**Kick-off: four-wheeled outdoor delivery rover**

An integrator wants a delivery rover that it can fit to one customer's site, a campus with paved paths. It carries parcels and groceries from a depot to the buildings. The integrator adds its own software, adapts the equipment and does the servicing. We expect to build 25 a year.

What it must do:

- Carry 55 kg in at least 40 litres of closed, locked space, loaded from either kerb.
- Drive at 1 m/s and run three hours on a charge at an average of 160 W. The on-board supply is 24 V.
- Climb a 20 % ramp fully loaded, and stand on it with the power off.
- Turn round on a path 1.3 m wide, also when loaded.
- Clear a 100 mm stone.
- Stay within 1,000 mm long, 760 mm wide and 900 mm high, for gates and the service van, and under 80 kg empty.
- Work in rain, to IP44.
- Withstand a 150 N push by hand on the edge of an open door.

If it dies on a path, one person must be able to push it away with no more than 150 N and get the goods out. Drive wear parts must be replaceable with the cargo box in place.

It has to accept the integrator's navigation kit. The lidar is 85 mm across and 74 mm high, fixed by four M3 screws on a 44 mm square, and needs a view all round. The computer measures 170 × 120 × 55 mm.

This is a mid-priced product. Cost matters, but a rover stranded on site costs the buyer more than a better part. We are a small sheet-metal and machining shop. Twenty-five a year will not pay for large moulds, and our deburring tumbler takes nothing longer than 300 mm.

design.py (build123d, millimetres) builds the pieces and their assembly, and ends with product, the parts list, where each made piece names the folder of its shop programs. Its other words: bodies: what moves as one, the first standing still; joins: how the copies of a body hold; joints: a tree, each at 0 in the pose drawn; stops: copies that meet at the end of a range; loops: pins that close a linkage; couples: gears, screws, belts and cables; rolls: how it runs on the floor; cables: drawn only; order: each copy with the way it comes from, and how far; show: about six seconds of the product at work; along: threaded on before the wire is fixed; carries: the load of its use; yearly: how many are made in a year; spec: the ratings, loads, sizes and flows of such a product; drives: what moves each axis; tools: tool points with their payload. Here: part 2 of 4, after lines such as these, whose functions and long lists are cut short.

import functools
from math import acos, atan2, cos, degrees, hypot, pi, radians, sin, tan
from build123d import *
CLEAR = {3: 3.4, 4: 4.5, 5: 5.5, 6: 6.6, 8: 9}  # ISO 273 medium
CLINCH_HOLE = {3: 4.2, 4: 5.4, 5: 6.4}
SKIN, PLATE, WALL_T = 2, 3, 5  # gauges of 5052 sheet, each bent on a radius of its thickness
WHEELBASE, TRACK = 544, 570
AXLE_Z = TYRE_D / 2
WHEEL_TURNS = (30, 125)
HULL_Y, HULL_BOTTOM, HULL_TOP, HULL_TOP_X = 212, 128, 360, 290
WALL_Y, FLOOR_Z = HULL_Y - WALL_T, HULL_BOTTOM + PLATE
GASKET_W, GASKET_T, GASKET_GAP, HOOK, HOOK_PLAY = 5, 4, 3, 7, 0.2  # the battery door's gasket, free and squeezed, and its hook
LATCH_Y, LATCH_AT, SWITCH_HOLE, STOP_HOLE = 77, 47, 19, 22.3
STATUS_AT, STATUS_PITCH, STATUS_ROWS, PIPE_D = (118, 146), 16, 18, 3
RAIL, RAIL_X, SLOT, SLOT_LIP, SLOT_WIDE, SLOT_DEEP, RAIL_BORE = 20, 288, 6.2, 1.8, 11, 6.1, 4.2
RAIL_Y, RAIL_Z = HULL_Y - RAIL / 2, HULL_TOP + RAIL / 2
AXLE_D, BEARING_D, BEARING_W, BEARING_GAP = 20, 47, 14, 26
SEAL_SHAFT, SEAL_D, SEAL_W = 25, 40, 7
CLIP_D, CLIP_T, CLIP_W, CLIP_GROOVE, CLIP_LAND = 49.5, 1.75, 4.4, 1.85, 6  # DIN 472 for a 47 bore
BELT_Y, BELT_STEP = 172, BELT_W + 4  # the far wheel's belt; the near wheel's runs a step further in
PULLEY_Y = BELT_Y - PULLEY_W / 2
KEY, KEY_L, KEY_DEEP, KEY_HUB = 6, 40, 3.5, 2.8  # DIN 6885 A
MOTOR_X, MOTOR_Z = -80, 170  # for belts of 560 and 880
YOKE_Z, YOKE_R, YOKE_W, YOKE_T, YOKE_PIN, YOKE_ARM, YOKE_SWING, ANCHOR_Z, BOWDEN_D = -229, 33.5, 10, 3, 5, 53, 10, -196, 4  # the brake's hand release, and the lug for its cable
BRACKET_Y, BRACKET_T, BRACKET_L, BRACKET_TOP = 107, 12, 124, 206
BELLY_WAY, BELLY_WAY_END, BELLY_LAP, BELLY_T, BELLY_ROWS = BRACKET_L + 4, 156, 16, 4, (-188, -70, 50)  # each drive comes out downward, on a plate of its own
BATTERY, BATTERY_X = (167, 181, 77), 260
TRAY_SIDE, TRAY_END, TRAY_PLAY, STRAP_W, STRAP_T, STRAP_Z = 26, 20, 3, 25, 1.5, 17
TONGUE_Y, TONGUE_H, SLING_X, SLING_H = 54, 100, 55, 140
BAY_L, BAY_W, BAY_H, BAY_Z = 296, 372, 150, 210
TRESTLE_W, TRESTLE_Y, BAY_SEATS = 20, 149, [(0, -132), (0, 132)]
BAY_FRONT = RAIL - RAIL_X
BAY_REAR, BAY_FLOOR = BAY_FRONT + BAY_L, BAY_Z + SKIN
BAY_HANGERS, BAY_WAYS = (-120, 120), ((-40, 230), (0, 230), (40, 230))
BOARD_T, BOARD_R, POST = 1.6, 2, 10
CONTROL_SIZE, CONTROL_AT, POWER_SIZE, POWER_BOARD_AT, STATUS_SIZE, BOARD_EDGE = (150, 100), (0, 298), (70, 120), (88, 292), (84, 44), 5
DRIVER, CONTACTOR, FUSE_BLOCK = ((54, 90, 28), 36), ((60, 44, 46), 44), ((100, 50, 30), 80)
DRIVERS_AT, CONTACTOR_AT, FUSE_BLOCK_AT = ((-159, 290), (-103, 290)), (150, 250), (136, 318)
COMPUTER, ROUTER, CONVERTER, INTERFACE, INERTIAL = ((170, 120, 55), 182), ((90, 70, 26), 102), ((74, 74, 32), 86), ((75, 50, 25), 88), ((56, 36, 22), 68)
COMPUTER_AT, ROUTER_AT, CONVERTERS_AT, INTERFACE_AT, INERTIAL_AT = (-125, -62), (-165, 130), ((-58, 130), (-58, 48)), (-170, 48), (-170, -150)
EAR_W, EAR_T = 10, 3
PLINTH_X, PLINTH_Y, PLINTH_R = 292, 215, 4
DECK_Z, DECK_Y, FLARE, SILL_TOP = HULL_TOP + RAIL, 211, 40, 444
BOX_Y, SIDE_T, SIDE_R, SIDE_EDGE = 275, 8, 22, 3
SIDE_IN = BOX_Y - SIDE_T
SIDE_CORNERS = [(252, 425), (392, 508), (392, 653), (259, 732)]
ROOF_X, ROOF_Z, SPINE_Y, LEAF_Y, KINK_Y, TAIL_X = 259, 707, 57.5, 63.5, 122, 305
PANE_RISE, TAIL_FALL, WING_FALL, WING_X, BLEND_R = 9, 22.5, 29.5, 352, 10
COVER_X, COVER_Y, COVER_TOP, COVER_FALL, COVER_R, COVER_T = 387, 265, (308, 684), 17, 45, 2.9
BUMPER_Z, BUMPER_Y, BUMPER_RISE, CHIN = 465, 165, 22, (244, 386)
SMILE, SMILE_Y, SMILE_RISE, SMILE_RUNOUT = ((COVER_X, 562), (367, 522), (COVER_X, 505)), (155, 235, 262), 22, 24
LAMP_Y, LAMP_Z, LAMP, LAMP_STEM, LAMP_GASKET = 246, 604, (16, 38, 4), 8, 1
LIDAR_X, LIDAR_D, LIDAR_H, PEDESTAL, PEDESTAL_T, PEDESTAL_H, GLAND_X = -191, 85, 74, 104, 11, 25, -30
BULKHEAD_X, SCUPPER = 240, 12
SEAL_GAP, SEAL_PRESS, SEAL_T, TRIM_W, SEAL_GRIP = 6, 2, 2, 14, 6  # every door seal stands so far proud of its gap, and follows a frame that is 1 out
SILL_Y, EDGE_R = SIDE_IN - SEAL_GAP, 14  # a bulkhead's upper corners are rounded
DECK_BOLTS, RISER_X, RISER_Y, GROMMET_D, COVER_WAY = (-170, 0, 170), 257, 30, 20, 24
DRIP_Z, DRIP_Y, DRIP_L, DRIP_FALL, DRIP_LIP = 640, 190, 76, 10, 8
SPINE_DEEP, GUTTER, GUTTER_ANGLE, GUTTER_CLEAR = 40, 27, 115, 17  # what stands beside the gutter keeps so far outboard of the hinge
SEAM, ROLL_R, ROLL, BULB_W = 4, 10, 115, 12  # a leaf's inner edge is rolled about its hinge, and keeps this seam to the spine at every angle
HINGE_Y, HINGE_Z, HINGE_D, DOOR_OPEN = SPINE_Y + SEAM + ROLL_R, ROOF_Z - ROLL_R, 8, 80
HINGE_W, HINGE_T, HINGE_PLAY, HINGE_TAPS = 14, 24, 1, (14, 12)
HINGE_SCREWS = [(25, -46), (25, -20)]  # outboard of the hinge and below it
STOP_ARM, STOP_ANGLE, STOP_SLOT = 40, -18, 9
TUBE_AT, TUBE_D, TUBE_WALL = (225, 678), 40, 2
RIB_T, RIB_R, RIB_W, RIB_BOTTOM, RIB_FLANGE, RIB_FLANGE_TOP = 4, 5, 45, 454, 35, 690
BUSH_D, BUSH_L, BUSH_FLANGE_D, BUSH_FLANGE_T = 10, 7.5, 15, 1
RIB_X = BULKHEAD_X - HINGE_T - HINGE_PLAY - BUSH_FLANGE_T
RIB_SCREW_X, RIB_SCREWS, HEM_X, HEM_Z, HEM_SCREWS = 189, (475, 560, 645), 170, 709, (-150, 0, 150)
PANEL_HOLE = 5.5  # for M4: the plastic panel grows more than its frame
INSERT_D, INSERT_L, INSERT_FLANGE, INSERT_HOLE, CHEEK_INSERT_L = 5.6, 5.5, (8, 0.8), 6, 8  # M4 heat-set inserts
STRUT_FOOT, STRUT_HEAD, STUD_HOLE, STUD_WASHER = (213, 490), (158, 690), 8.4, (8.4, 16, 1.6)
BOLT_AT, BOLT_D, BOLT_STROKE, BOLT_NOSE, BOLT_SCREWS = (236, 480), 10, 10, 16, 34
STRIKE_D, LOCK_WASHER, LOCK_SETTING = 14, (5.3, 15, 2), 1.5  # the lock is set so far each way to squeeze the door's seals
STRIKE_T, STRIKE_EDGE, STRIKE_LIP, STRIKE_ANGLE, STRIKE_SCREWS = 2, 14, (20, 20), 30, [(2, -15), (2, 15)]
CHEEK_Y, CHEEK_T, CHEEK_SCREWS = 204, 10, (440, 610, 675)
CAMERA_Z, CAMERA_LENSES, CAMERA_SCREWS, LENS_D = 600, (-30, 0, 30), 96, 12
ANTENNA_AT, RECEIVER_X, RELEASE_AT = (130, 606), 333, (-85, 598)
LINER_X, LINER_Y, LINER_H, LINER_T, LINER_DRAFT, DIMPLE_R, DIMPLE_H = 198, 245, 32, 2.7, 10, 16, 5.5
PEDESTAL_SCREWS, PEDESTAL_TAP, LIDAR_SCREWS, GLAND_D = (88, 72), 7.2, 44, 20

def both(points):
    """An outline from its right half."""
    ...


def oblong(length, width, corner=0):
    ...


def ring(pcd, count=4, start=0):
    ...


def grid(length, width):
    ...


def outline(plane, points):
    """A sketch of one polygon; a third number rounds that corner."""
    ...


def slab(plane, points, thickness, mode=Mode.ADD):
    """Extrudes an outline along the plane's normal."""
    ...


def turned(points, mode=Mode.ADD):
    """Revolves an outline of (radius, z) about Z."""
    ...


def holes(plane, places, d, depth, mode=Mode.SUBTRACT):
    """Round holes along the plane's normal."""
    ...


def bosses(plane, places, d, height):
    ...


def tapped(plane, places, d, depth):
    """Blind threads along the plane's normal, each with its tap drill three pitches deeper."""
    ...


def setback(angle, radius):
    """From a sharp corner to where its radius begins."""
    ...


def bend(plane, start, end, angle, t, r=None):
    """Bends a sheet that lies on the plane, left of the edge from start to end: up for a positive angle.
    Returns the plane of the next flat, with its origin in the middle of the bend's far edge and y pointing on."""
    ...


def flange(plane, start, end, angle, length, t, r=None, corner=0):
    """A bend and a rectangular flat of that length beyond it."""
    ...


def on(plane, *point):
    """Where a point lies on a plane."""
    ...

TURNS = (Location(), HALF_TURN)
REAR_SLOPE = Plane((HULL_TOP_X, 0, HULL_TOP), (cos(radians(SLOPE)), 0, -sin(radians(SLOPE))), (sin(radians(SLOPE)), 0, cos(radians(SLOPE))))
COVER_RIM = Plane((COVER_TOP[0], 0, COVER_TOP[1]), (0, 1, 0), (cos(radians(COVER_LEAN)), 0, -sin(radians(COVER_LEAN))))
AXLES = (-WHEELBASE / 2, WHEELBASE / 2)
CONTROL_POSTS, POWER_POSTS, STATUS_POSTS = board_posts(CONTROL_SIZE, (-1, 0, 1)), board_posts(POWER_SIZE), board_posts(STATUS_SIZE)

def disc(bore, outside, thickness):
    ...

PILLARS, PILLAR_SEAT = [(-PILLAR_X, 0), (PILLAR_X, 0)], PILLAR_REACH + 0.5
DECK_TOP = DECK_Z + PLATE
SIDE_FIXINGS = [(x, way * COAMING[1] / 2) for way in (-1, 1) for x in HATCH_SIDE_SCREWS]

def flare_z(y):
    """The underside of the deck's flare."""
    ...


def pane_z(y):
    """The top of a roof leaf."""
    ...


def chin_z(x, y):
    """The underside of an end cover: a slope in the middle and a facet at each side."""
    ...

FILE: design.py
def make_plinth():
    """Half of the band round the rails. Its top edge follows the flare and the end covers, a millimetre below them;
    beside each bulkhead it stays low, as a scupper for the water that the gutters shed into the end bays."""
    plane, r = Plane.XZ.offset(PLINTH_Y - SKIN), PLINTH_R
    x, y = PLINTH_X - SKIN - r, PLINTH_Y - SKIN - r
    waist, wing = flare_z(PLINTH_Y - SKIN), BULKHEAD_X + PLATE + SCUPPER
    corner = chin_z(x, y)[1] - 1
    middle, facet = chin_z(x + r, y)
    crease = y - (facet - middle) / tan(radians(BUMPER_RISE))
    with BuildPart() as plinth:
        slab(plane, both([(x, HULL_TOP), (x, corner), (x - 4, corner), (wing, chin_z(wing, PLINTH_Y - SKIN)[1] - 1), (wing, waist)]), SKIN)
        for way in (1, -1):
            ends = [(way * x, HULL_TOP), (way * x, corner)][::way]
            leg = bend(plane, *ends, -90, SKIN, r)
            points = [(y, HULL_TOP), (0, HULL_TOP), (0, middle - 1), (crease, middle - 1), (y - (facet - 1 - corner) / tan(radians(BUMPER_RISE)), corner), (y, corner)]
            slab(leg, [on(leg, 0, -u, z) for u, z in points], SKIN)
    return plinth.part


def bulkhead_edge(inset=0):
    """(y, z) of the edge that the door's seal sits on, from the sill to the hinge."""
    y, drop = SILL_Y - inset, SKIN + SEAL_GAP + inset
    return [(y, SILL_TOP), (y, pane_z(y) - drop, max(EDGE_R - inset, 1)), (KINK_Y, ROOF_Z - drop), (HINGE_Y + GUTTER_CLEAR + 7, ROOF_Z - drop)]


BULKHEAD = Plane.YZ.offset(BULKHEAD_X)
SPINE_WAY, SPINE_RUN_Z = (0, DRIP_Z - 20), ROOF_Z - 24


def make_bulkhead():
    """The rear wall of the cargo room; turned half round, the front one. Its tongue carries the spine."""
    inner = SILL_Y - PLATE
    foot = DECK_Y - setback(FLARE, PLATE)
    gutter = ROOF_Z - SPINE_DEEP - 4
    half = [(foot, DECK_TOP, PLATE + 1), (inner, DECK_TOP + (inner - foot) * tan(radians(FLARE)), PLATE + 1), (inner, SILL_TOP), *bulkhead_edge(),
            (HINGE_Y + GUTTER_CLEAR, HINGE_Z - 6), (HINGE_Y + GUTTER_CLEAR, gutter, 4), (SPINE_Y - SKIN, gutter), (SPINE_Y - SKIN, ROOF_Z - SKIN, SKIN + 1)]
    with BuildPart() as wall:
        slab(BULKHEAD, both(half), PLATE)
        holes(BULKHEAD, [(way * (HINGE_Y + u), HINGE_Z + v) for way in (1, -1) for u, v in HINGE_SCREWS], CLEAR[5], PLATE)
        holes(BULKHEAD, [(way * (CHEEK_Y - CHEEK_T / 2), z) for way in (1, -1) for z in CHEEK_SCREWS], CLEAR[4], PLATE)
        holes(BULKHEAD, [(-STRUT_FOOT[0], STRUT_FOOT[1])], STUD_HOLE, PLATE)
        holes(BULKHEAD, [(-BOLT_AT[0], BOLT_AT[1])], BOLT_NOSE + 2 * LOCK_SETTING, PLATE)
        holes(BULKHEAD, [(-BOLT_AT[0], BOLT_AT[1] + z * BOLT_SCREWS / 2) for z in (-1, 1)], 5 + 2 * LOCK_SETTING, PLATE)
        holes(BULKHEAD, [SPINE_WAY], GROMMET_D, PLATE)
    return wall.part


DRIP_SLOPE = Plane((BULKHEAD_X + PLATE, 0, DRIP_Z), (cos(radians(DRIP_FALL)), 0, -sin(radians(DRIP_FALL))), (sin(radians(DRIP_FALL)), 0, cos(radians(DRIP_FALL))))


def make_drip_tray():
    """Welded along a bulkhead, under the gutters' ends and the roof's seam with the end cover.
    It sheds their water at its ends, clear of grommets, lock and camera."""
    with BuildPart() as tray:
        slab(Plane.XY, [(0, -DRIP_Y), (DRIP_L, -DRIP_Y), (DRIP_L, DRIP_Y), (0, DRIP_Y)], SKIN)
        flange(Plane.XY, (DRIP_L, -DRIP_Y), (DRIP_L, DRIP_Y), 90, DRIP_LIP, SKIN, corner=3)
    return tray.part


WEB_X = ROOF_X - 12


def make_spine():
    """A channel with a tail down each end slope. The gutter under each seam reaches 10 beyond the rolled edge of an open door."""
    plane = Plane.XY.offset(ROOF_Z - SKIN)
    back, root, side = setback(TAIL_FALL, BLEND_R + SKIN), SPINE_Y - 2 * SKIN, WEB_X
    x, wall = ROOF_X - back, SPINE_DEEP - 4 * SKIN
    corner = [(side, root), (side, root - SKIN), (side + SKIN, root - SKIN), (side + SKIN, SPINE_Y), (x, SPINE_Y)]
    with BuildPart() as spine:
        slab(plane, both([*((u, -v) for u, v in corner), *reversed(corner)]), SKIN)
        for way in (1, -1):
            flange(plane, (way * x, -way * SPINE_Y), (way * x, way * SPINE_Y), -TAIL_FALL, (TAIL_X - ROOF_X) / cos(radians(TAIL_FALL)) - back, SKIN, BLEND_R, 2)
            web = flange(plane, (way * side, way * root), (-way * side, way * root), -90, wall, SKIN)
            flange(web, (side, wall), (-side, wall), GUTTER_ANGLE, GUTTER, SKIN)
        holes(plane, [(LIDAR_X + u, v) for u, v in grid(*PEDESTAL_SCREWS)], CLEAR[4], SKIN)
        holes(plane, [(GLAND_X, 0)], GLAND_D + 0.2, SKIN)
    return spine.part


def make_door_roof():
    """The left roof leaf: a level strip with its inner edge rolled about the hinge, a rising pane, a tail and a wing at each end, and a hem for the side panel.
    A bead of sealant closes its seam with that panel, and is left out."""
    plane = Plane.XY.offset(ROOF_Z - SKIN)
    valley, tail_back, wing_back = setback(PANE_RISE, SKIN), setback(TAIL_FALL, 2 * SKIN), setback(WING_FALL, BLEND_R + SKIN)
    x, wing_x, root = ROOF_X - tail_back, ROOF_X - wing_back, KINK_Y - valley
    dart, dart_end = 3, 5  # half the slit between tail and wing
    ease = 7  # a tail's inner corner is cut back to swing inside the roll's circle
    rise, waist, roll_x, relief = cos(radians(PANE_RISE)), wing_x - SKIN, x - SKIN, HINGE_Y + SKIN
    wide = (SIDE_IN - 0.5 - KINK_Y) / rise - valley - 0.4
    hem = (SIDE_IN - KINK_Y) / rise - valley - setback(90 + PANE_RISE, 2 * SKIN)
    wing_slope = tan(radians(WING_FALL)) / rise
    elbow = KINK_Y + (TAIL_X - ROOF_X) * (wing_slope - tan(radians(TAIL_FALL))) / tan(radians(PANE_RISE))
    with BuildPart() as roof:
        slab(plane, both([(roll_x, -HINGE_Y), (roll_x, -relief), (x, -relief), (x, dart - KINK_Y), (waist, dart - KINK_Y), (waist, -root)]), SKIN)
        bend(plane, (roll_x, -HINGE_Y), (-roll_x, -HINGE_Y), -ROLL, SKIN, ROLL_R - SKIN)
        pane = bend(plane, (-waist, -root), (waist, -root), PANE_RISE, SKIN)
        slab(pane, both([(waist, 0), (waist, dart), (wing_x, dart), (wing_x, wide), (HEM_X + SKIN, wide), (HEM_X + SKIN, hem - SKIN), (HEM_X, hem - SKIN), (HEM_X, hem)]), SKIN)
        lip = flange(pane, (HEM_X, hem), (-HEM_X, hem), -90 - PANE_RISE, 24, SKIN, corner=4)
        holes(lip, [on(lip, u, 0, HEM_Z) for u in HEM_SCREWS], PANEL_HOLE, SKIN)
        for way in (1, -1):
            tail = bend(plane, *[(way * x, dart - KINK_Y), (way * x, -relief)][::way], -TAIL_FALL, SKIN)
            end = ROOF_Z - (TAIL_X - ROOF_X) * tan(radians(TAIL_FALL))
            edge = [(on(tail, way * x, y, ROOF_Z)[0], 0) for y in (-relief, dart - KINK_Y)]
            slab(tail, [*edge, on(tail, way * TAIL_X, dart_end - elbow, end), on(tail, way * TAIL_X, -LEAF_Y, end),
                        on(tail, way * (ROOF_X + ease), -LEAF_Y, ROOF_Z - ease * tan(radians(TAIL_FALL)))], SKIN)
            wing = bend(pane, *[(-way * wing_x, dart), (-way * wing_x, wide)][::-way], -WING_FALL, SKIN, BLEND_R)
            tips = [on(wing, way * u, -y, pane_z(y) - (u - ROOF_X) * wing_slope) for u, y in ((WING_X, SIDE_IN - 0.9), (WING_X, SIDE_IN - 5), (TAIL_X, elbow + dart_end))]
            half = way * (wide - dart) / 2
            slab(wing, [(-half, 0), (half, 0), *tips] if tips[0][0] * half > 0 else [(half, 0), (-half, 0), *tips], SKIN)
    return roof.part


SIDE_OUTLINE = both([(x, z, SIDE_R) for x, z in SIDE_CORNERS])
SIDE_INSERTS = [*((way * RIB_SCREW_X, z) for way in (-1, 1) for z in RIB_SCREWS), *((x, HEM_Z) for x in HEM_SCREWS)]


def make_door_panel():
    """The white side; its inner face is z = 0."""
    with BuildPart() as panel:
        slab(Plane.XY, SIDE_OUTLINE, SIDE_T)
        fillet(panel.faces().sort_by(Axis.Z)[-1].edges(), SIDE_EDGE)
        holes(Plane.XY, SIDE_INSERTS, INSERT_D, INSERT_HOLE)
        holes(Plane.XY, SIDE_INSERTS, *INSERT_FLANGE)  # rib and hem bear on the inserts' flanges
    return panel.part


DOOR_WAY = Vector(HINGE_Z - BOLT_AT[1], BOLT_AT[0] - HINGE_Y).normalized()  # outboard and up: how the door leaves its bolt

STRIKE = Plane((RIB_X, -BOLT_AT[0], BOLT_AT[1]), (0, -DOOR_WAY.X, DOOR_WAY.Y), (1, 0, 0))  # on the rib's face, at the bolt
STRIKE_HOLE = ((STRIKE_D - BOLT_D) / 2 - 0.1, 0)


def stop_place(turn=0):
    """The stop pin from the hinge, outboard and up, as a door that is open so far sees it."""
    return STOP_ARM * cos(radians(STOP_ANGLE - turn)), STOP_ARM * sin(radians(STOP_ANGLE - turn))


def door_rib():
    """The left door's rear rib: hinge eye, quadrant that passes under the gutter with the stop pin's slot, arm under the roof,
    and leg with a flange for the side panel, its corner cut square to the door's way for the strike."""
    plane, eye = Plane.YZ.offset(RIB_X - RIB_T), ROOF_Z - SKIN - HINGE_Z
    root, inner, edge = SIDE_IN - RIB_T - RIB_R, SIDE_IN - RIB_W, SIDE_IN - 2
    quadrant = [(HINGE_Y + u, HINGE_Z + v, r) for u, v, r in ((62, -23, 15), (26, -56, 30), (-20, -56, 10), (-20, -37.5, 3), (GUTTER_CLEAR, -20, 3), (GUTTER_CLEAR, -12, 3))]
    edge_at = Vector(*BOLT_AT) - DOOR_WAY * (STRIKE_EDGE - 1)
    lean = DOOR_WAY.Y / DOOR_WAY.X
    points = [(HINGE_Y, ROOF_Z - SKIN), (KINK_Y, ROOF_Z - SKIN), (edge, pane_z(edge) - SKIN / cos(radians(PANE_RISE))), (edge, RIB_FLANGE_TOP + RIB_T),
              (root - RIB_T, RIB_FLANGE_TOP + RIB_T), (root - RIB_T, RIB_FLANGE_TOP), (root, RIB_FLANGE_TOP), (root, RIB_BOTTOM),
              (edge_at.X + (edge_at.Y - RIB_BOTTOM) * lean, RIB_BOTTOM, 4), (inner, edge_at.Y + (edge_at.X - inner) / lean, 4),
              (inner, 640, 30), (inner - 32, 674, 30), *quadrant, (HINGE_Y, HINGE_Z - eye)]
    slack = degrees((STOP_SLOT - HINGE_D) / 2 / STOP_ARM)
    with BuildPart() as rib:
        slab(plane, [(-p[0], *p[1:]) for p in points], RIB_T)
        bosses(plane, [(-HINGE_Y, HINGE_Z)], 2 * eye, RIB_T)
        foot = flange(plane, (-root, RIB_FLANGE_TOP), (-root, RIB_BOTTOM), -90, RIB_FLANGE - RIB_T - RIB_R, RIB_T, RIB_R, 4)
        holes(foot, [on(foot, RIB_SCREW_X, 0, z) for z in RIB_SCREWS], PANEL_HOLE, RIB_T)
        holes(plane, [(-HINGE_Y, HINGE_Z)], BUSH_D, RIB_T)
        holes(plane, [(-STRUT_HEAD[0], STRUT_HEAD[1])], STUD_HOLE, RIB_T)
        holes(STRIKE, [STRIKE_HOLE], STRIKE_D + 2, -RIB_T)
        holes(STRIKE, STRIKE_SCREWS, CLINCH_HOLE[4], -RIB_T)
        with BuildSketch(plane):
            with BuildLine() as sweep:
                ThreePointArc(*((-HINGE_Y - u, HINGE_Z + v) for u, v in map(stop_place, (-2, DOOR_OPEN / 2, DOOR_OPEN - slack))))
            SlotArc(sweep.wire(), STOP_SLOT)
        extrude(amount=RIB_T, mode=Mode.SUBTRACT)
    return rib.part


def make_strike_plate():
    """Its lip lies square to the door's way and at the angle of the bolt's bevel, so that face meets face; the door opens along x."""
    (width, length), (x, y) = STRIKE_LIP, STRIKE_SCREWS[1]
    half = [(-STRIKE_EDGE, width / 2), (x - 5, y + 7, 4), (x + 11, y + 7, 6)]
    with BuildPart() as plate:
        slab(Plane.XY, [*((p[0], -p[1], *p[2:]) for p in half), *reversed(half)], STRIKE_T)
        flange(Plane.XY, (-STRIKE_EDGE, width / 2), (-STRIKE_EDGE, -width / 2), -STRIKE_ANGLE, length, STRIKE_T, corner=5)
        holes(Plane.XY, [STRIKE_HOLE], STRIKE_D, STRIKE_T)
        holes(Plane.XY, STRIKE_SCREWS, CLEAR[4], STRIKE_T)
    return plate.part


TUBE_L = 2 * (RIB_X - RIB_T)


def make_door_tube():
    """Welded between a door's ribs, so that one bolt and one spring hold both ends."""
    with BuildPart() as tube:
        bosses(Plane.YZ.offset(-TUBE_L / 2), [(0, 0)], TUBE_D, TUBE_L)
        holes(Plane.YZ.offset(-TUBE_L / 2), [(0, 0)], TUBE_D - 2 * TUBE_WALL, TUBE_L)
    return tube.part


def make_lock_rib():
    return door_rib()


def make_plain_rib():
    with BuildPart() as rib:
        add(mirror(door_rib(), Plane.YZ, mode=Mode.PRIVATE))
    return rib.part


@functools.cache
def cover_body(inset=0, half=COVER_Y + 20):
    """The rear cover's outer form, or the room so far inside it. It runs on past the rim and the sides."""
    back = CHIN[0] - 40
    fall, chin = tan(radians(COVER_FALL)), (BUMPER_Z - CHIN[1]) / (COVER_X - CHIN[0])
    top = lambda x: COVER_TOP[1] - (x - COVER_TOP[0]) * fall - inset * hypot(1, fall)
    low = lambda x: chin_z(x, 0)[0] + inset * hypot(1, chin)
    face = COVER_X - inset
    with BuildPart() as body:
        slab(Plane.XZ.offset(-half), [(back, low(back)), (face, low(face)), (face, top(face), COVER_R - inset), (back, top(back))], 2 * half)
        for way in (1, -1):
            a, b, c = (Vector(x, way * y, chin_z(x, y)[1]) for x, y in ((COVER_X, BUMPER_Y), (COVER_X, half), (back, BUMPER_Y)))
            split(bisect_by=Plane(a, z_dir=(b - a).cross(c - a) * way).offset(inset))
        upper, apex, lower = (Vector(*p) for p in SMILE)
        vee = Wire.make_polygon([apex + (upper - apex) * 2, apex, apex + (lower - apex) * 2])
        vee = vee.offset_2d(inset, Kind.INTERSECTION) if inset else vee
        points = [(p.X, p.Y) for p in vee.vertices().sort_by(Axis.Y)]
        rows = both([(SMILE_Y[0], 0, 0), (SMILE_Y[1] + inset / 4, SMILE_RISE, 0), (SMILE_Y[2] + inset / 4, SMILE_RISE, SMILE_RUNOUT)])
        loft([outline(Plane.XZ.offset(y), [(x + out, z + rise) for x, z in points]) for y, rise, out in sorted(rows)], ruled=True, mode=Mode.SUBTRACT)
    return body.part


COVER_FACE = Plane.YZ.offset(COVER_X)
# Two notches, open at the chin's rim, let a cover go on over the deck's grommets and their leads
COVER_NOTCHES = [(y, on(COVER_RIM, RISER_X, 0, chin_z(RISER_X, 0)[0])[1]) for y in (-RISER_Y, RISER_Y)]
LAMPS = [(-LAMP_Y, LAMP_Z), (LAMP_Y, LAMP_Z)]
REAR_COVER_HOLES = [(COVER_FACE, LAMPS, LAMP_STEM + 0.2)]
FRONT_COVER_HOLES = [*REAR_COVER_HOLES, (COVER_FACE, [(y, CAMERA_Z) for y in CAMERA_LENSES], LENS_D + 0.4),
                     (COVER_FACE, [(way * CAMERA_SCREWS / 2, CAMERA_Z) for way in (1, -1)], CLEAR[4]), (COVER_FACE, [RELEASE_AT], SWITCH_HOLE + 0.2)]


def end_cover(drilled):
    """A thermoformed cover, lying on its rim."""
    with BuildPart() as cover:
        add(COVER_RIM.to_local_coords(cover_body()))
        add(COVER_RIM.to_local_coords(cover_body(COVER_T, COVER_Y + 21)), mode=Mode.SUBTRACT)
        Box(2 * COVER_Y, 900, 300, align=(Align.CENTER, Align.CENTER, Align.MIN), mode=Mode.INTERSECT)
        for face, places, d in drilled:
            holes(Plane(COVER_RIM.location.inverse() * face.offset(1).location), places, d, -COVER_T - 2)
        with BuildSketch():
            with Locations(*((x, y - COVER_WAY / 2) for x, y in COVER_NOTCHES)):
                SlotCenterToCenter(COVER_WAY, COVER_WAY, rotation=90)
        extrude(amount=2 * COVER_WAY, mode=Mode.SUBTRACT)
    return cover.part


def make_rear_cover():
    return end_cover(REAR_COVER_HOLES)


def make_front_cover():
    """The rear cover's form, with holes for the depth camera and the release lock."""
    return end_cover(FRONT_COVER_HOLES)


def cover_ceiling(x):
    return COVER_TOP[1] - (x - COVER_TOP[0]) * tan(radians(COVER_FALL)) - COVER_T / cos(radians(COVER_FALL))


CHEEK_FOOT, CHEEK_BACK = BULKHEAD_X + PLATE, COVER_X - COVER_T
CHEEK_OUTLINE = [(CHEEK_FOOT, chin_z(CHEEK_FOOT, CHEEK_Y)[1] + 5), (CHEEK_BACK, chin_z(CHEEK_BACK, CHEEK_Y)[1] + 5, 8), (CHEEK_BACK, 508, 8), (COVER_X - 29, 534, 8),
                 (CHEEK_BACK, 584, 8), (CHEEK_BACK, cover_ceiling(CHEEK_BACK), COVER_R), (CHEEK_FOOT, cover_ceiling(CHEEK_FOOT))]
CHEEK_WINDOW = [(CHEEK_FOOT + 16, 428, 8), (COVER_X - 42, 482, 10), (COVER_X - 42, 560, 30), (COVER_X - 20, 594, 30), (COVER_X - 20, 646, 20), (CHEEK_FOOT + 16, 680, 8)]
CHEEK_EDGE = Plane.YZ.offset(CHEEK_FOOT)
CHEEK_HOLES = [on(CHEEK_EDGE, 0, z, CHEEK_T / 2) for z in CHEEK_SCREWS]


def make_cheek():
    """A former that is bonded into an end cover and screwed to the bulkhead, with a hand hole."""
    with BuildPart() as part:
        slab(Plane.XY, CHEEK_OUTLINE, CHEEK_T)
        slab(Plane.XY, CHEEK_WINDOW, CHEEK_T, Mode.SUBTRACT)
        holes(CHEEK_EDGE, CHEEK_HOLES, INSERT_D, CHEEK_INSERT_L + 1)
    return part.part


@functools.cache
def liner_body(inset=0, height=LINER_H):
    """The liner's underside, which lies on the hatch and clears the deck's flares, or the room so far inside it."""
    foot = DECK_Y - 2 - setback(FLARE, inset)
    end, rise = LINER_X - setback(90 - LINER_DRAFT, inset), height - inset
    with BuildPart() as body:
        loft([outline(Plane.XY.offset(inset + h), oblong(2 * (end + h * tan(radians(LINER_DRAFT))), 2 * (foot + h / tan(radians(FLARE))))) for h in (0, rise)], ruled=True)
        fillet(body.edges().filter_by(lambda edge: edge.center().Z < height - 0.1), 6 - inset)
        with Locations(*((x, y, DIMPLE_H - DIMPLE_R) for x, y in SIDE_FIXINGS)):
            Sphere(DIMPLE_R + inset, mode=Mode.SUBTRACT)
    return body.part


def make_liner():
    """A thermoformed tray for the cargo, with a whole floor, which lifts out; its dimples sit over the hatch's screws and locate it."""
    with BuildPart() as liner:
        add(liner_body())
        add(liner_body(LINER_T, LINER_H + 1), mode=Mode.SUBTRACT)
        slab(Plane.XY, oblong(2 * BULKHEAD_X, 2 * LINER_Y), LINER_H, Mode.INTERSECT)
    return liner.part


def hinge_corners(hand):
    """An eye inside the leaf's roll, a neck over the gutter, and a body under the door's seal."""
    r, (u, v), (x, low) = HINGE_W / 2, stop_place(), HINGE_SCREWS[0]
    points = [(r + 2, r, r - 1), (-r, r, r - 1), (-r, -r, r - 1), (x - r, -r, 10), (x - r, low - r, r - 1), (x + r, low - r, r), (u + r, v - r, r), (u + r, v + r, r - 1), (x - 3, v + r, 5)]
    return [(hand * x, y, corner) for x, y, corner in points]


def hinge_taps(hand):
    """The threads for hinge pin and stop pin, and those for the screws."""
    return [[(hand * u, v) for u, v in places] for places in ([(0, 0), stop_place()], HINGE_SCREWS)]


def hinge_block(hand):
    """Origin: the hinge's axis, on the face that lies on the bulkhead; outboard is x times the hand."""
    pins, screws = hinge_taps(hand)
    with BuildPart() as block:
        slab(Plane.XY, hinge_corners(hand), HINGE_T)
        tapped(Plane.XY.offset(HINGE_T).reverse(), [(u, -v) for u, v in pins], 6, HINGE_TAPS[0])
        tapped(Plane.XY, screws, 5, HINGE_TAPS[1])
    return block.part


def make_lock_hinge():
    return hinge_block(1)


def make_plain_hinge():
    return hinge_block(-1)


PEDESTAL_R, PEDESTAL_BOSS, PEDESTAL_EDGE, LIDAR_SCREW_SEAT = 8, 88, 2, 18


def make_pedestal():
    with BuildPart() as part:
        slab(Plane.XY, oblong(PEDESTAL, PEDESTAL, PEDESTAL_R), PEDESTAL_T)
        chamfer(part.faces().sort_by(Axis.Z)[-1].edges(), PEDESTAL_EDGE)
        bosses(Plane.XY, [(0, 0)], PEDESTAL_BOSS, PEDESTAL_H)
        tapped(Plane.XY, grid(*PEDESTAL_SCREWS), 4, PEDESTAL_TAP)
        holes(Plane.XY, grid(LIDAR_SCREWS, LIDAR_SCREWS), CLEAR[3], PEDESTAL_H)
        holes(Plane.XY, grid(LIDAR_SCREWS, LIDAR_SCREWS), 6.5, LIDAR_SCREW_SEAT)
    return part.part


SEAL_REACH = SEAL_GAP + SEAL_PRESS


def make_edge_seal():
    """Trim on a bulkhead's edge, with a soft bulb that the door presses. The bulb's hollow is left out."""
    def band(x, outer, inner):
        return outline(Plane.YZ.offset(x), [*bulkhead_edge(outer), *reversed(bulkhead_edge(inner))])

    back = PLATE / 2 + SEAL_T
    with BuildPart() as seal:
        extrude(band(-back, -SEAL_REACH, SEAL_GRIP), amount=2 * back, dir=(1, 0, 0))
        for way in (1, -1):
            loft([band(way * back, -SEAL_REACH, 0), band(way * TRIM_W / 2, SEAL_T - SEAL_REACH, -SEAL_T)], ruled=True)
        extrude(band(-PLATE / 2, 0, SEAL_GRIP + 1), amount=PLATE, dir=(1, 0, 0), mode=Mode.SUBTRACT)
    return seal.part


def make_corner_plug():
    """Bonded into a door's upper corner, where the edge seal turns on a radius. Its hollow squeezes the seal as the door does elsewhere."""
    plane, rise, y = Plane.YZ.offset(-SIDE_T / 2), cos(radians(PANE_RISE)), SILL_Y - EDGE_R
    z = pane_z(y) - (EDGE_R + SEAL_REACH) / rise
    with BuildPart() as plug:
        slab(plane, [(-y, z), (-SIDE_IN, z + 6), (-SIDE_IN, pane_z(SIDE_IN) - SKIN / rise), (-y - 3, pane_z(y + 3) - SKIN / rise)], SIDE_T)
        holes(plane, [(-y, z)], 2 * (EDGE_R + SEAL_GAP), SIDE_T)
    return plug.part


def d_strip(width, height, length):
    """A self-adhesive bulb seal along x, standing toward +y. Its hollow is left out."""
    with BuildPart() as seal:
        slab(Plane.YZ.offset(-length / 2), [(0, -width / 2), (height, -width / 2, 4), (height, width / 2, 4), (0, width / 2)], length)
    return seal.part


def make_sill_seal():
    """As long as the cargo room."""
    return d_strip(BULB_W, SEAL_REACH, 2 * (BULKHEAD_X + PLATE))


def make_seam_seal():
    """On the spine's web, level with the hinge. It fills the seam and bears on the leaf's roll, open or shut."""
    return d_strip(BULB_W, SEAM + SEAL_PRESS, 2 * WEB_X)


# Gas spring, 15/6 with ball joints (DIN 71802); z runs from the foot's ball to the head's
STRUT_L = hypot(STRUT_HEAD[0] - STRUT_FOOT[0], STRUT_HEAD[1] - STRUT_FOOT[1])
STRUT_ARM = Vector(STRUT_HEAD[0] - HINGE_Y, STRUT_HEAD[1] - HINGE_Z).rotate(Axis.Z, DOOR_OPEN)
STRUT_STROKE = hypot(HINGE_Y + STRUT_ARM.X - STRUT_FOOT[0], HINGE_Z + STRUT_ARM.Y - STRUT_FOOT[1]) - STRUT_L
STRUT_MOUTH, STRUT_PISTON, STRUT_SPARE = 40, 170, 1.5  # the door reaches its stop so far before the stroke's damped end
BALL_D, BALL_AT, STUD_L = 10, (BULKHEAD_X - RIB_X) / 2, 16
STRUT_X = BULKHEAD_X - BALL_AT


def ball_socket(z, way):
    """Its shank runs along z, and its mouth faces along x, both that way."""
    bosses(Plane.XY.offset(z), [(0, 0)], 8, way * 17)
    bosses(Plane.YZ.offset(way * 4.5), [(0, z)], 15, -way * 12)
    with Locations(Plane.YZ.location * Pos(0, z)):
        Sphere(BALL_D / 2 + 0.05, mode=Mode.SUBTRACT)
    holes(Plane.YZ, [(0, z)], 6.1, way * 4.5)


def make_strut_rod():
    with BuildPart() as rod:
        turned([(0, 15), (3, 15), (3, STRUT_PISTON), (6.2, STRUT_PISTON), (6.2, STRUT_PISTON + 8), (0, STRUT_PISTON + 8)])
        ball_socket(0, 1)
    return rod.part


def make_strut_tube():
    guide, floor, top = STRUT_PISTON - STRUT_STROKE - STRUT_SPARE, STRUT_PISTON + 8 + STRUT_SPARE, STRUT_L - 15
    with BuildPart() as tube:
        turned([(3.05, STRUT_MOUTH), (7.5, STRUT_MOUTH, 2), (7.5, top, 3), (0, top), (0, floor), (6.25, floor), (6.25, guide), (3.05, guide)])
        ball_socket(STRUT_L, -1)
    return tube.part

def make_ball_stud():
    """M8; its collar, on z = 0, and a washer and lock nut clamp the sheet."""
    with BuildPart() as stud:
        turned([*shank(8, STUD_L), (8, 0), (8, 1.5), (3, 1.5), (3, BALL_AT), (0, BALL_AT)])
        hexagon(1.5, 11, 3.5)
        with Locations((0, 0, BALL_AT)):
            Sphere(BALL_D / 2)
    return stud.part


# Motor-driven latch bolt with door switch; z runs along the bolt toward the door, from the bulkhead's far face
STRIKE_FACE = BULKHEAD_X + PLATE - RIB_X - STRIKE_T
LOCK, LOCK_NOSE, LOCK_TIP = (26, 48, 55), STRIKE_FACE - 2, STRIKE_FACE + 7


def make_lock_case():
    with BuildPart() as case:
        slab(Plane.XY.offset(-LOCK[2]), oblong(*LOCK[:2], 3), LOCK[2])
        bosses(Plane.XY, [(0, 0)], BOLT_NOSE, LOCK_NOSE)
        holes(Plane.XY.offset(LOCK_NOSE), [(0, 0)], BOLT_D + 0.1, -LOCK_NOSE - 15)
        holes(Plane.XY.offset(-15), [(0, 0)], 14, -BOLT_STROKE - 4)
        holes(Plane.XY, [(0, way * BOLT_SCREWS / 2) for way in (1, -1)], 5, -10)
    return case.part


def make_lock_bolt():
    """Its tip is bevelled like the strike's lip, which pushes it back as the door closes; it would take a friction of 0.6 to jam it."""
    with BuildPart() as bolt:
        turned([(0, -19), (6.9, -19), (6.9, -15), (BOLT_D / 2, -15), (BOLT_D / 2, LOCK_TIP), (0, LOCK_TIP)])
        ramp = Plane(Vector(0, 0, LOCK_TIP) - DOOR_WAY * (BOLT_D / 2 - 1.5), z_dir=DOOR_WAY * -tan(radians(STRIKE_ANGLE)) - Vector(0, 0, 1))
        split(bisect_by=ramp)
    return bolt.part


# Spinning lidar
LIDAR_BASE, LIDAR_WINDOW, LIDAR_FINS, LIDAR_PLUG_Z, LIDAR_PLUG_L = 24, 30, 30, 13, 50


def make_lidar_base():
    r = LIDAR_D / 2
    with BuildPart() as base:
        turned([(0, 0), (r - 3, 0), (r - 3, LIDAR_BASE), (5.05, LIDAR_BASE), (5.05, 12), (0, 12)])
        with BuildSketch():
            with PolarLocations(r - 3, LIDAR_FINS, 180 / LIDAR_FINS):
                Rectangle(6, 3)
        extrude(amount=LIDAR_BASE - 3)
        bosses(Plane.YZ.offset(r - 6), [(0, LIDAR_PLUG_Z)], 16, 9)
        holes(Plane.XY, grid(LIDAR_SCREWS, LIDAR_SCREWS), 3, 8)
    return base.part


def make_lidar_window():
    with BuildPart() as window:
        turned([(37, 0), (40, 0), (40, LIDAR_WINDOW), (37, LIDAR_WINDOW)])
    return window.part


def make_lidar_cap():
    """With radial cooling fins."""
    r, h = LIDAR_D / 2, LIDAR_H - LIDAR_BASE - LIDAR_WINDOW
    with BuildPart() as cap:
        turned([(0, 0), (r - 1, 0), (r - 1, h - 11), (14, h - 8), (14, h), (0, h)])
        with BuildSketch(Plane.XY.offset(4)):
            with PolarLocations(r - 13, LIDAR_FINS):
                Rectangle(28, 2.4)
        extrude(amount=h - 4)
    return cap.part


def make_lidar_rotor():
    """The turning optics."""
    with BuildPart() as rotor:
        turned([(0, 12), (5, 12), (5, LIDAR_BASE + 1), (34, LIDAR_BASE + 1), (34, LIDAR_BASE + LIDAR_WINDOW - 0.5), (0, LIDAR_BASE + LIDAR_WINDOW - 0.5)])
        holes(Plane.YZ.offset(26), [(y, LIDAR_BASE + LIDAR_WINDOW / 2) for y in (-12, 12)], 20, 10)
    return rotor.part


def make_lidar_plug():
    with BuildPart() as plug:
        turned([(0, 0), (8, 0, 1), (8, 14, 1), (6.5, 14), (6.5, 34), (4.5, LIDAR_PLUG_L), (0, LIDAR_PLUG_L)])
    return plug.part


def make_lamp_gasket():
    with BuildPart() as gasket:
        slab(Plane.XY, oblong(*LAMP[:2], 6), LAMP_GASKET)
        holes(Plane.XY, [(0, 0)], LAMP_STEM, LAMP_GASKET)
    return gasket.part


def make_lamp():
    """A marker lamp with three LEDs; its M8 stem is the socket for its lead."""
    with BuildPart() as lamp:
        with BuildSketch():
            RectangleRounded(LAMP[0], LAMP[1], 6)
        extrude(amount=LAMP[2])
        fillet(lamp.faces().sort_by(Axis.Z)[-1].edges(), 2)
        bosses(Plane.XY, [(0, y) for y in (-11, 0, 11)], 7, LAMP[2] + 2)
        bosses(Plane.XY, [(0, 0)], LAMP_STEM, -13)
    return lamp.part


# ---------------------------------------------------------------- equipment bay and electrics

BAY_WALL, BAY_BASE = Plane.YZ.offset(BAY_REAR), Plane.XY.offset(BAY_FLOOR)
WALL_UNITS = [*((DRIVER, at) for at in DRIVERS_AT), (CONTACTOR, CONTACTOR_AT), (FUSE_BLOCK, FUSE_BLOCK_AT)]
FLOOR_UNITS = [(COMPUTER, COMPUTER_AT), (ROUTER, ROUTER_AT), *((CONVERTER, at) for at in CONVERTERS_AT), (INTERFACE, INTERFACE_AT), (INERTIAL, INERTIAL_AT)]
WALL_SCREWS, FLOOR_SCREWS = ([(x + way * span / 2, y) for (_, span), (x, y) in units for way in (1, -1)] for units in (WALL_UNITS, FLOOR_UNITS))
CONTROL_HOLES, POWER_HOLES = ([(x + u, y + v) for u, v in posts] for posts, (x, y) in ((CONTROL_POSTS, CONTROL_AT), (POWER_POSTS, POWER_BOARD_AT)))


def make_bay():
    """Stands on its trestle, clear of the drives, and hangs from the front rail. Its rear wall carries the base's electrics."""
    plane, w, back = Plane.XY.offset(BAY_Z), BAY_W / 2, 2 * SKIN
    with BuildPart() as bay:
        slab(plane, [(BAY_FRONT + back, -w), (BAY_REAR - back, -w), (BAY_REAR - back, w), (BAY_FRONT + back, w)], SKIN)
        flange(plane, (BAY_REAR - back, -w), (BAY_REAR - back, w), 90, BAY_H - back - 1, SKIN, corner=5)
        front = bend(plane, (BAY_FRONT + back, w), (BAY_FRONT + back, -w), 90, SKIN)
        slab(front, both([(w, 0), (w, BAY_H - 50), (w - 50, BAY_H + 12)]), SKIN)
        holes(front, [on(front, 0, y, RAIL_Z) for y in BAY_HANGERS], CLEAR[5], SKIN)
        holes(plane, BAY_SEATS, CLEAR[5], SKIN)
        holes(plane, FLOOR_SCREWS, CLINCH_HOLE[4], SKIN)
        holes(BAY_WALL, WALL_SCREWS, CLEAR[4], -SKIN)
        holes(BAY_WALL, CONTROL_HOLES + POWER_HOLES, CLINCH_HOLE[3], -SKIN)
        holes(BAY_WALL, BAY_WAYS, GROMMET_D, -SKIN)
    return bay.part


def board(size, posts):
    with BuildPart() as part:
        slab(Plane.XY, oblong(*size, BOARD_R), BOARD_T)
        holes(Plane.XY, posts, 3.2, BOARD_T)
    return part.part


def make_control_board():
    return board(CONTROL_SIZE, CONTROL_POSTS)


def make_power_board():
    return board(POWER_SIZE, POWER_POSTS)


def make_status_board():
    return board(STATUS_SIZE, STATUS_POSTS)


# Where the keyed sockets stand on each board and unit
CONTROL_PORTS = {"supply": (66, 22), "relay": (67, 5), "coil": (66, -10), "brakes": (66, -29), "right driver": (-67, -8), "left driver": (-67, 16), "left encoder": (-53, -42),
                 "right encoder": (-33, -42), "serial": (-14, -42), "front lock": (24, -42), "front lamps": (44, -42), "stop": (-56, 42), "key": (-42, 42), "freewheel": (-49, 29), "power": (-25, 42),
                 "rear lock": (16, 42), "rear lamps": (34, 42), "status": (52, 42)}
POWER_PORTS = {"supply": (0, -53), "relay": (0, 4), "12 V converter": (22, -20), "5 V converter": (-22, -20), "5 V": (-22, 44), "24 V": (0, 44), "12 V": (22, 44)}
DRIVER_PORTS = {"motor": (0, -34), "plus": (-14, 34), "minus": (0, 34), "signal": (14, 20)}
CONTACTOR_PORTS = {"left in": (20, 12), "right in": (4, 12), "left out": (-20, 12), "right out": (-20, -10), "coil": (12, -12)}
FUSE_PORTS = {"plus": (38, 12), "minus": (38, -12), "left drive": (18, -12), "right drive": (0, -12), "control": (-38, -12), "user": (-18, -12), "charge": (18, 12),
              "left return": (-18, 12), "right return": (-38, 12)}
COMPUTER_PORTS = {"supply": (70, 48), "serial": (48, 48), "satellite": (26, 48), "network": (-10, 48), "inertial": (-48, -48), "camera": (-70, 48)}
ROUTER_PORTS = {"supply": (30, 22), "computer": (26, -22), "lidar": (-20, -22), "front antenna": (-34, 22), "rear antenna": (-10, 22)}
CONVERTER_PORTS = {"leads": (-26, 0)}
INTERFACE_PORTS = {"supply": (24, 0), "network": (-4, 0), "lidar": (-26, 0)}
RECEIVER, ANTENNA, CAMERA = ((56, 40, 16), 0), ((120, 20, 7), 0), ((108, 26, 25), CAMERA_SCREWS)
SENSOR_PORTS, RECEIVER_PORTS, ANTENNA_PORTS = {"lead": (0, -6)}, {"lead": (0, 13)}, {"lead": (-50, 0)}
PLUG, INLET_H = 8, 15


def unit(spec, ports, fins=0):
    """A bought case on z = 0, with a plug on each socket and cooling fins.
    Its screws go through ears if their span is longer than the case, or else into M4 holes underneath; with no span it is stuck on."""
    (length, width, height), span = spec
    screws = [(-span / 2, 0), (span / 2, 0)]
    with BuildPart() as case:
        slab(Plane.XY, oblong(length, width, 4), height)
        if fins:
            with BuildSketch(Plane.XY.offset(height)):
                with GridLocations(length / (fins + 1), 1, fins, 1):
                    Rectangle(length / (fins + 1) / 2, width + 2)
            extrude(amount=-6, mode=Mode.SUBTRACT)
        with BuildSketch(Plane.XY.offset(height - 7)):
            with Locations(*ports.values()):
                RectangleRounded(12, 10, 2)
        extrude(amount=PLUG + 7)
        if span > length:
            slab(Plane.XY, oblong(span + EAR_W, width - EAR_W, 3), EAR_T)
            holes(Plane.XY, screws, CLEAR[4], EAR_T)
        elif span:
            holes(Plane.XY, screws, 4, 9)
    return case.part


def make_camera():
    with BuildPart() as camera:
        add(unit(CAMERA, SENSOR_PORTS))
        bosses(Plane.XY, [(x, 0) for x in CAMERA_LENSES], LENS_D, -COVER_T)
    return camera.part


TERMINALS, TERMINAL_L, TERMINAL_Z, TERMINAL_TAP, PACK_FUSE_L = (70, -70), 10, 18, 8, 22  # minus, plus


def make_battery():
    """Origin: its middle."""
    face = Plane.YZ.offset(BATTERY[0] / 2)
    with BuildPart() as block:
        Box(*BATTERY)
        fillet(block.edges().filter_by(Axis.X), 3)
        bosses(face, [(u, TERMINAL_Z) for u in TERMINALS], 16, TERMINAL_L)  # the leads' lugs, screws and boots are left out
        holes(face.offset(TERMINAL_L), [(u, TERMINAL_Z) for u in TERMINALS], 5, -TERMINAL_TAP)
    return block.part


def make_pack_fuse():
    """Screwed on to a terminal, under its boot."""
    with BuildPart() as fuse:
        turned([*shank(5, TERMINAL_TAP - 1), (10, 0), (10, PACK_FUSE_L, 3), (0, PACK_FUSE_L)])
    return fuse.part


def make_sling():
    """An endless loop of webbing. Two bands pass under the lower battery, and their handles stand beside the upper one."""
    y, t = BATTERY[1] / 2 + TRAY_PLAY, STRAP_T
    with BuildPart() as sling:
        slab(Plane.YZ.offset(-SLING_X), both([(y, SKIN, 2 + t), (y, SLING_H), (y - t, SLING_H), (y - t, SKIN + t, 2)]), 2 * SLING_X)
        slab(Plane.XZ.offset(-y), both([(SLING_X - STRAP_W, 0), (SLING_X - STRAP_W, SLING_H - STRAP_W, 12)]), 2 * y, Mode.SUBTRACT)
    return sling.part


def make_strap():
    """Webbing with a cam buckle, looped through both slots of the tray."""
    y, top, t = BATTERY[1] / 2, SKIN + STRAP_T + 2 * BATTERY[2], STRAP_T
    wall, slot = y + TRAY_PLAY + SKIN, STRAP_Z + 2.5
    plane = Plane.YZ.offset(-STRAP_W / 2)
    with BuildPart() as strap:
        slab(plane, both([(y + t, top + t, 3 + t), (y + t, TRAY_SIDE + 14), (wall + t, TRAY_SIDE + 2), (wall + t, slot - t), (y, slot - t), (y, top, 3)]), STRAP_W)
        for way in (1, -1):
            slab(plane, [(way * u, z) for u, z in ((y + t, slot), (wall, slot), (wall, TRAY_SIDE + 1), (y + t, TRAY_SIDE + 9))], STRAP_W, Mode.SUBTRACT)
        slab(Plane.XY.offset(top + t), oblong(STRAP_W + 6, 40, 3), 9)
    return strap.part


# Controls: z = 0 is the panel's face
BARREL = 32


def barrel(thread, bezel, high, length=BARREL):
    turned([(0, -length), (thread / 2 - 1, -length), (thread / 2 - 1, -14), (thread / 2, -14), (thread / 2, 0), (bezel / 2, 0), (bezel / 2, high, 1), (0, high)])


def socket_for(stem, top, stroke=0):
    """The room in which a button or barrel is captive."""
    turned([(0, top), (stem / 2 + 0.05, top), (stem / 2 + 0.05, -4), (stem / 2 + 1.5, -4), (stem / 2 + 1.5, -7 - stroke), (0, -7 - stroke)], Mode.SUBTRACT)


def stem_of(stem, top):
    turned([(0, top), (stem / 2, top), (stem / 2, -4), (stem / 2 + 1.4, -4), (stem / 2 + 1.4, -7), (0, -7)])


STOP_STROKE, POWER_STROKE, STOP_LENGTH = 4, 2, 42


def make_stop_switch():
    with BuildPart() as body:
        barrel(22, 29, 9, STOP_LENGTH)
        socket_for(14, 9, STOP_STROKE)
    return body.part


def make_stop_button():
    with BuildPart() as button:
        stem_of(14, 15)
        turned([(0, 14), (16, 14, 1), (16, 23, 4), (0, 26)])
    return button.part


def make_power_switch():
    with BuildPart() as body:
        barrel(SWITCH_HOLE, 24, 3)
        socket_for(14, 3, POWER_STROKE)
    return body.part


def make_power_button():
    with BuildPart() as button:
        stem_of(14, 3.5)
    return button.part


def make_key_switch():
    with BuildPart() as body:
        barrel(SWITCH_HOLE, 22, 4)
        socket_for(12, 4)
    return body.part


def make_key_barrel():
    with BuildPart() as plug:
        stem_of(12, 4.5)
        slab(Plane.XY.offset(-3), oblong(7, 1.6), 8, Mode.SUBTRACT)
    return plug.part


def wing(z):
    """A grip for finger and thumb, standing on that height."""
    turned([(0, z), (10, z), (10, z + 6, 2), (0, z + 6)])
    slab(Plane.XZ.offset(-3.5), both([(9, z + 2), (21, z + 6, 3), (21, z + 18, 5), (5, z + 14)]), 7)


def make_freewheel_housing():
    with BuildPart() as body:
        barrel(SWITCH_HOLE, 27, 4)
        socket_for(12, 4)
    return body.part


def make_freewheel_handle():
    """A quarter turn draws both brakes' cables and opens the stop circuit, so that the rover can be pushed and cannot drive.
    Let go, it springs back and the brakes hold again."""
    with BuildPart() as handle:
        stem_of(12, 4.2)
        wing(4.2)
    return handle.part


def make_charge_socket():
    with BuildPart() as body:
        barrel(SWITCH_HOLE, 24, 4)
        holes(Plane.XY.offset(4), [(0, 0)], 15, -3)
        holes(Plane.XY.offset(1), ring(7, 3), 2.4, -12)
    return body.part


def make_charge_cap():
    """A rubber plug that keeps rain off the contacts. Its tether is left out."""
    with BuildPart() as cap:
        turned([(0, 1.2), (7.2, 1.2), (8.1, 2.4), (8.1, 4), (10, 4), (10, 5.5, 1), (0, 5.5)])
    return cap.part


CAM_Z, CAM_T, CAM_SQUARE = -16, 2, 6


def make_latch_housing():
    with BuildPart() as body:
        barrel(SWITCH_HOLE, 27, 4, -CAM_Z - 0.2)
        holes(Plane.XY.offset(4), [(0, 0)], 10.1, CAM_Z - 4)
    return body.part


def make_latch_knob():
    """A wing on a spindle that ends in a square."""
    with BuildPart() as knob:
        turned([(0, CAM_Z), (5, CAM_Z), (5, 4), (0, 4)])
        wing(4)
        slab(Plane.XY.offset(CAM_Z - CAM_T + 0.2), oblong(CAM_SQUARE, CAM_SQUARE), CAM_T)
        holes(Plane.XY.offset(CAM_Z - CAM_T), [(0, 0)], 4, 10)
    return knob.part


def make_latch_cam():
    """Cranked, so that its tip, toward +y, bears behind the window's edge and keeps the gasket squeezed."""
    tip, low = -2 * SKIN - GASKET_GAP, CAM_Z - CAM_T
    with BuildPart() as cam:
        slab(Plane.YZ.offset(-7), [(-7, low), (15.5, low, 3), (15.5, tip - CAM_T), (26, tip - CAM_T), (26, tip), (13.5, tip, 2), (13.5, CAM_Z, 1), (-7, CAM_Z)], 14)
        slab(Plane.XY.offset(low), oblong(CAM_SQUARE + 0.1, CAM_SQUARE + 0.1), CAM_T, Mode.SUBTRACT)
    return cam.part


def make_light_pipe():
    with BuildPart() as pipe:
        turned([(0, -8.5), (PIPE_D / 2 - 0.1, -8.5), (PIPE_D / 2 - 0.1, -3), (PIPE_D / 2 + 0.04, -2.2), (PIPE_D / 2 + 0.04, 0), (2.2, 0), (2.2, 0.8, 0.6), (0, 0.8)])
    return pipe.part


GLAND_H, GLAND_THREAD, LIDAR_CABLE = 21, 8, 6


def make_gland():
    """M20 x 1.5. It is split, and closes round a lead that has its plugs on."""
    bore, r = LIDAR_CABLE / 2 + 0.25, GLAND_D / 2
    with BuildPart() as gland:
        turned([(bore, -GLAND_THREAD), (r, -GLAND_THREAD), (r, 7), (r + 1, 7), (r + 1, GLAND_H, 5), (bore, GLAND_H)])
        for z, h in ((0, 4), (7, 8)):
            with BuildSketch(Plane.XY.offset(z)):
                RegularPolygon(r + 2, 6, major_radius=False)
                Circle(bore, mode=Mode.SUBTRACT)
            extrude(amount=h)
    return gland.part


def make_grommet(sheet, leads=((0, 0, GROMMET_D - 4),)):
    """Pushed in barb first, from +z, once the plugs have passed the bare hole. A lead is (x, y, diameter): it is laid in through a slit, which the sheet presses shut."""
    r = GROMMET_D / 2
    with BuildPart() as grommet:
        turned([(0, -3), (r - 0.5, -3), (r + 0.7, -1), (r + 0.7, 0), (r, 0), (r, sheet), (r + 2, sheet), (r + 2, sheet + 2, 1), (0, sheet + 2)])
        for x, y, d in leads:
            holes(Plane.XY.offset(-3), [(x, y)], d, sheet + 5)
    return grommet.part


# The leads in each of the deck's four grommets
RISER_LEADS = [{"lidar": (0, 4.5, LIDAR_CABLE), "camera": (-2.6, -1.5, 3.5), "antenna": (0, -6, 3)}, {"lock": (0, 3, 3.5), "lamps": (0, -3, 3)},
               {"lock": (0, -3, 3.5), "lamps": (0, 3, 3)}, {"satellite": (0, -3, 3.5), "antenna": (0, 6, 3)}]


# ---------------------------------------------------------------- standard parts

CAP_HEAD = {3: (5.5, 2.5), 4: (7, 3), 5: (8.5, 4), 6: (10, 5), 8: (13, 6)}  # ISO 4762: head and key
BUTTON_HEAD = {3: (5.7, 2), 4: (7.6, 2.5), 5: (9.5, 3), 6: (10.5, 4), 8: (14, 5)}  # ISO 7380


def hexagon(z, across, height, mode=Mode.ADD):
    with BuildSketch(Plane.XY.offset(z)) as sketch:
        RegularPolygon(across / 2, 6, major_radius=False)
    extrude(sketch.sketch, amount=height, mode=mode)


def shank(d, length):
    return [(0, -length), (d / 2 - 0.1 * d, -length), (d / 2, 0.1 * d - length), (d / 2, 0)]


@functools.cache
def cap_screw(d, length):
    head, key = CAP_HEAD[d]
    with BuildPart() as screw:
        turned([*shank(d, length), (head / 2, 0), (head / 2, 0.9 * d), (head / 2 - 0.08 * d, d), (0, d)])
        hexagon(d, key, -0.55 * d, Mode.SUBTRACT)
    return screw.part


@functools.cache
def button_screw(d, length):
    head, key = BUTTON_HEAD[d]
    with BuildPart() as screw:
        turned([*shank(d, length), (head / 2, 0), (head / 2, 0.08 * d), (0.44 * head, 0.26 * d), (0.33 * head, 0.44 * d), (0.6 * key, 0.55 * d), (0, 0.55 * d)])
        hexagon(0.55 * d, key, -0.35 * d, Mode.SUBTRACT)
    return screw.part


def set_screw(d, length):
    with BuildPart() as screw:
        turned([*shank(d, length), (0, 0)])
        hexagon(0, d / 2, -0.6 * d, Mode.SUBTRACT)
    return screw.part


SHOULDER_THREAD, HINGE_PIN = 11, 10


def shoulder_screw(length):
    """ISO 7379, 8 mm with M6; z = 0 is the shoulder's seat."""
    r = HINGE_D / 2 - 0.02
    with BuildPart() as screw:
        turned([*shank(6, SHOULDER_THREAD), (r, 0), (r, length), (6.5, length), (6.5, length + 5), (6, length + 5.5), (0, length + 5.5)])
        hexagon(length + 5.5, 4, -3.3, Mode.SUBTRACT)
    return screw.part


def nut(d, across, height):
    with BuildPart() as part:
        hexagon(0, across, height)
        holes(Plane.XY, [(0, 0)], d, height)
    return part.part


def lock_nut():
    """ISO 7040 M8."""
    with BuildPart() as part:
        hexagon(0, 13, 6.8)
        bosses(Plane.XY, [(0, 0)], 12, 9.2)
        holes(Plane.XY, [(0, 0)], 8, 9.2)
    return part.part


def clinch_nut(d, body):
    with BuildPart() as part:
        turned([(d / 2, -0.9), (CLINCH_HOLE[d] / 2, -0.9), (CLINCH_HOLE[d] / 2, 0), (body / 2, 0), (body / 2, 2), (d / 2, 2)])
    return part.part


def heat_set_insert(length, head=None):
    """Drawn at the size of its hole, into which its 6.3 knurl is melted; z = 0 is its face."""
    r = INSERT_D / 2
    with BuildPart() as part:
        turned([(2, 0), *([(head[0] / 2, 0), (head[0] / 2, -head[1]), (r, -head[1])] if head else [(r, 0)]), (r, -length), (2, -length)])
    return part.part


def slot_nut():
    """For the rails' 6 mm slot, along x; z = 0 is the rail's face."""
    with BuildPart() as part:
        slab(Plane.YZ.offset(-6), both([(2.9, -0.3), (2.9, -SLOT_LIP), (5.2, -SLOT_LIP), (5.2, -3.2), (3.3, -5.1)]), 12)
        holes(Plane.XY, [(0, 0)], 5, -6)
    return part.part


def bush():
    """A flanged polymer bush; z = 0 is the flange's outer face."""
    with BuildPart() as part:
        turned([(HINGE_D / 2 + 0.02, 0), (BUSH_FLANGE_D / 2, 0), (BUSH_FLANGE_D / 2, BUSH_FLANGE_T), (BUSH_D / 2 + 0.04, BUSH_FLANGE_T), (BUSH_D / 2 + 0.04, BUSH_L), (HINGE_D / 2 + 0.02, BUSH_L)])
    return part.part


def parallel_key(length):
    """DIN 6885 A, lying along z on x = 0."""
    with BuildPart() as key:
        with BuildSketch(Plane.YZ):
            SlotOverall(length, KEY, rotation=90)
        extrude(amount=KEY)
    return key.part


def circlip():
    """DIN 472, as it lies in its groove."""
    with BuildPart() as clip:
        add(disc(CLIP_D - 2 * CLIP_W, CLIP_D, CLIP_T))
        slab(Plane.XY, [(0, 0), (6, CLIP_D / 2), (-6, CLIP_D / 2)], CLIP_T, Mode.SUBTRACT)
        holes(Plane.XY, both(ring(CLIP_D - CLIP_W, 1, 68)), 2.5, CLIP_T)
    return clip.part


def lip_seal():
    r, lip = SEAL_D / 2, SEAL_SHAFT / 2
    with BuildPart() as seal:
        turned([(r, 0), (r, SEAL_W), (lip + 1, SEAL_W), (lip, SEAL_W - 4), (lip, SEAL_W - 5), (lip + 2.5, SEAL_W - 5), (lip + 2.5, SEAL_W - 2), (r - 2, SEAL_W - 2), (r - 2, 0)])
    return seal.part


# ---------------------------------------------------------------- places

FLIP = Rot(180, 0, 0)


def lift(z):
    return Pos(0, 0, z)


def behind(z):
    """On the far face of a wall so thick, facing away."""
    return Pos(0, 0, -z) * FLIP


SIDES = [t * Plane.XZ.location for t in TURNS]  # left, right: z points outward
STATIONS = [side * Pos(x, AXLE_Z) for side in SIDES for x in AXLES]  # left front, left rear, right rear, right front
WHEELS = [station * Rot(0, 0, WHEEL_TURNS[k % 2]) for k, station in enumerate(STATIONS)]
TYRES = [wheel * lift(TRACK / 2) * (Rot(0, 180, 0) if k > 1 else Location()) for k, wheel in enumerate(WHEELS)]
NEAR_STATIONS, FAR_STATIONS = STATIONS[::2], STATIONS[1::2]
BEARINGS = [station * lift(WALL_Y + z) for k, station in enumerate(STATIONS) for z in (0 if k % 2 else -BELT_STEP, BEARING_W + BEARING_GAP)]
MOTORS = [side * Pos(MOTOR_X, MOTOR_Z) for side in SIDES]
GEARMOTORS = [motor * lift(BRACKET_Y) * turn for motor, turn in zip(MOTORS, TURNS)]  # both with their leads to the rear
YOKES = [place * lift(YOKE_Z) for place in GEARMOTORS]
BELLIES = [t * lift(HULL_BOTTOM - BELLY_T) for t in TURNS]
NEAR_WHEELS, FAR_WHEELS = WHEELS[::2], WHEELS[1::2]
PULLEYS = [wheel * lift(PULLEY_Y - (0 if k % 2 else BELT_STEP)) for k, wheel in enumerate(WHEELS)]
PILLAR_PLACES = [motor * Pos(*at) for motor in MOTORS for at in PILLARS]
JACKS = [station * TURNS[k % 2] * lift(HULL_Y) for k, station in enumerate(STATIONS)]  # x points to the hull's middle
BATTERIES = [Pos(BATTERY_X, 0, FLOOR_Z + SKIN + STRAP_T + (k + 0.5) * BATTERY[2]) * Rot(180 * k, 0, 0) for k in (0, 1)]
PACK_FUSE = BATTERIES[0] * Plane.YZ.offset(BATTERY[0] / 2 + TERMINAL_L).location * Pos(TERMINALS[1], TERMINAL_Z)
TRAY = Pos(BATTERY_X, 0, FLOOR_Z)

PANEL = REAR_SLOPE.location
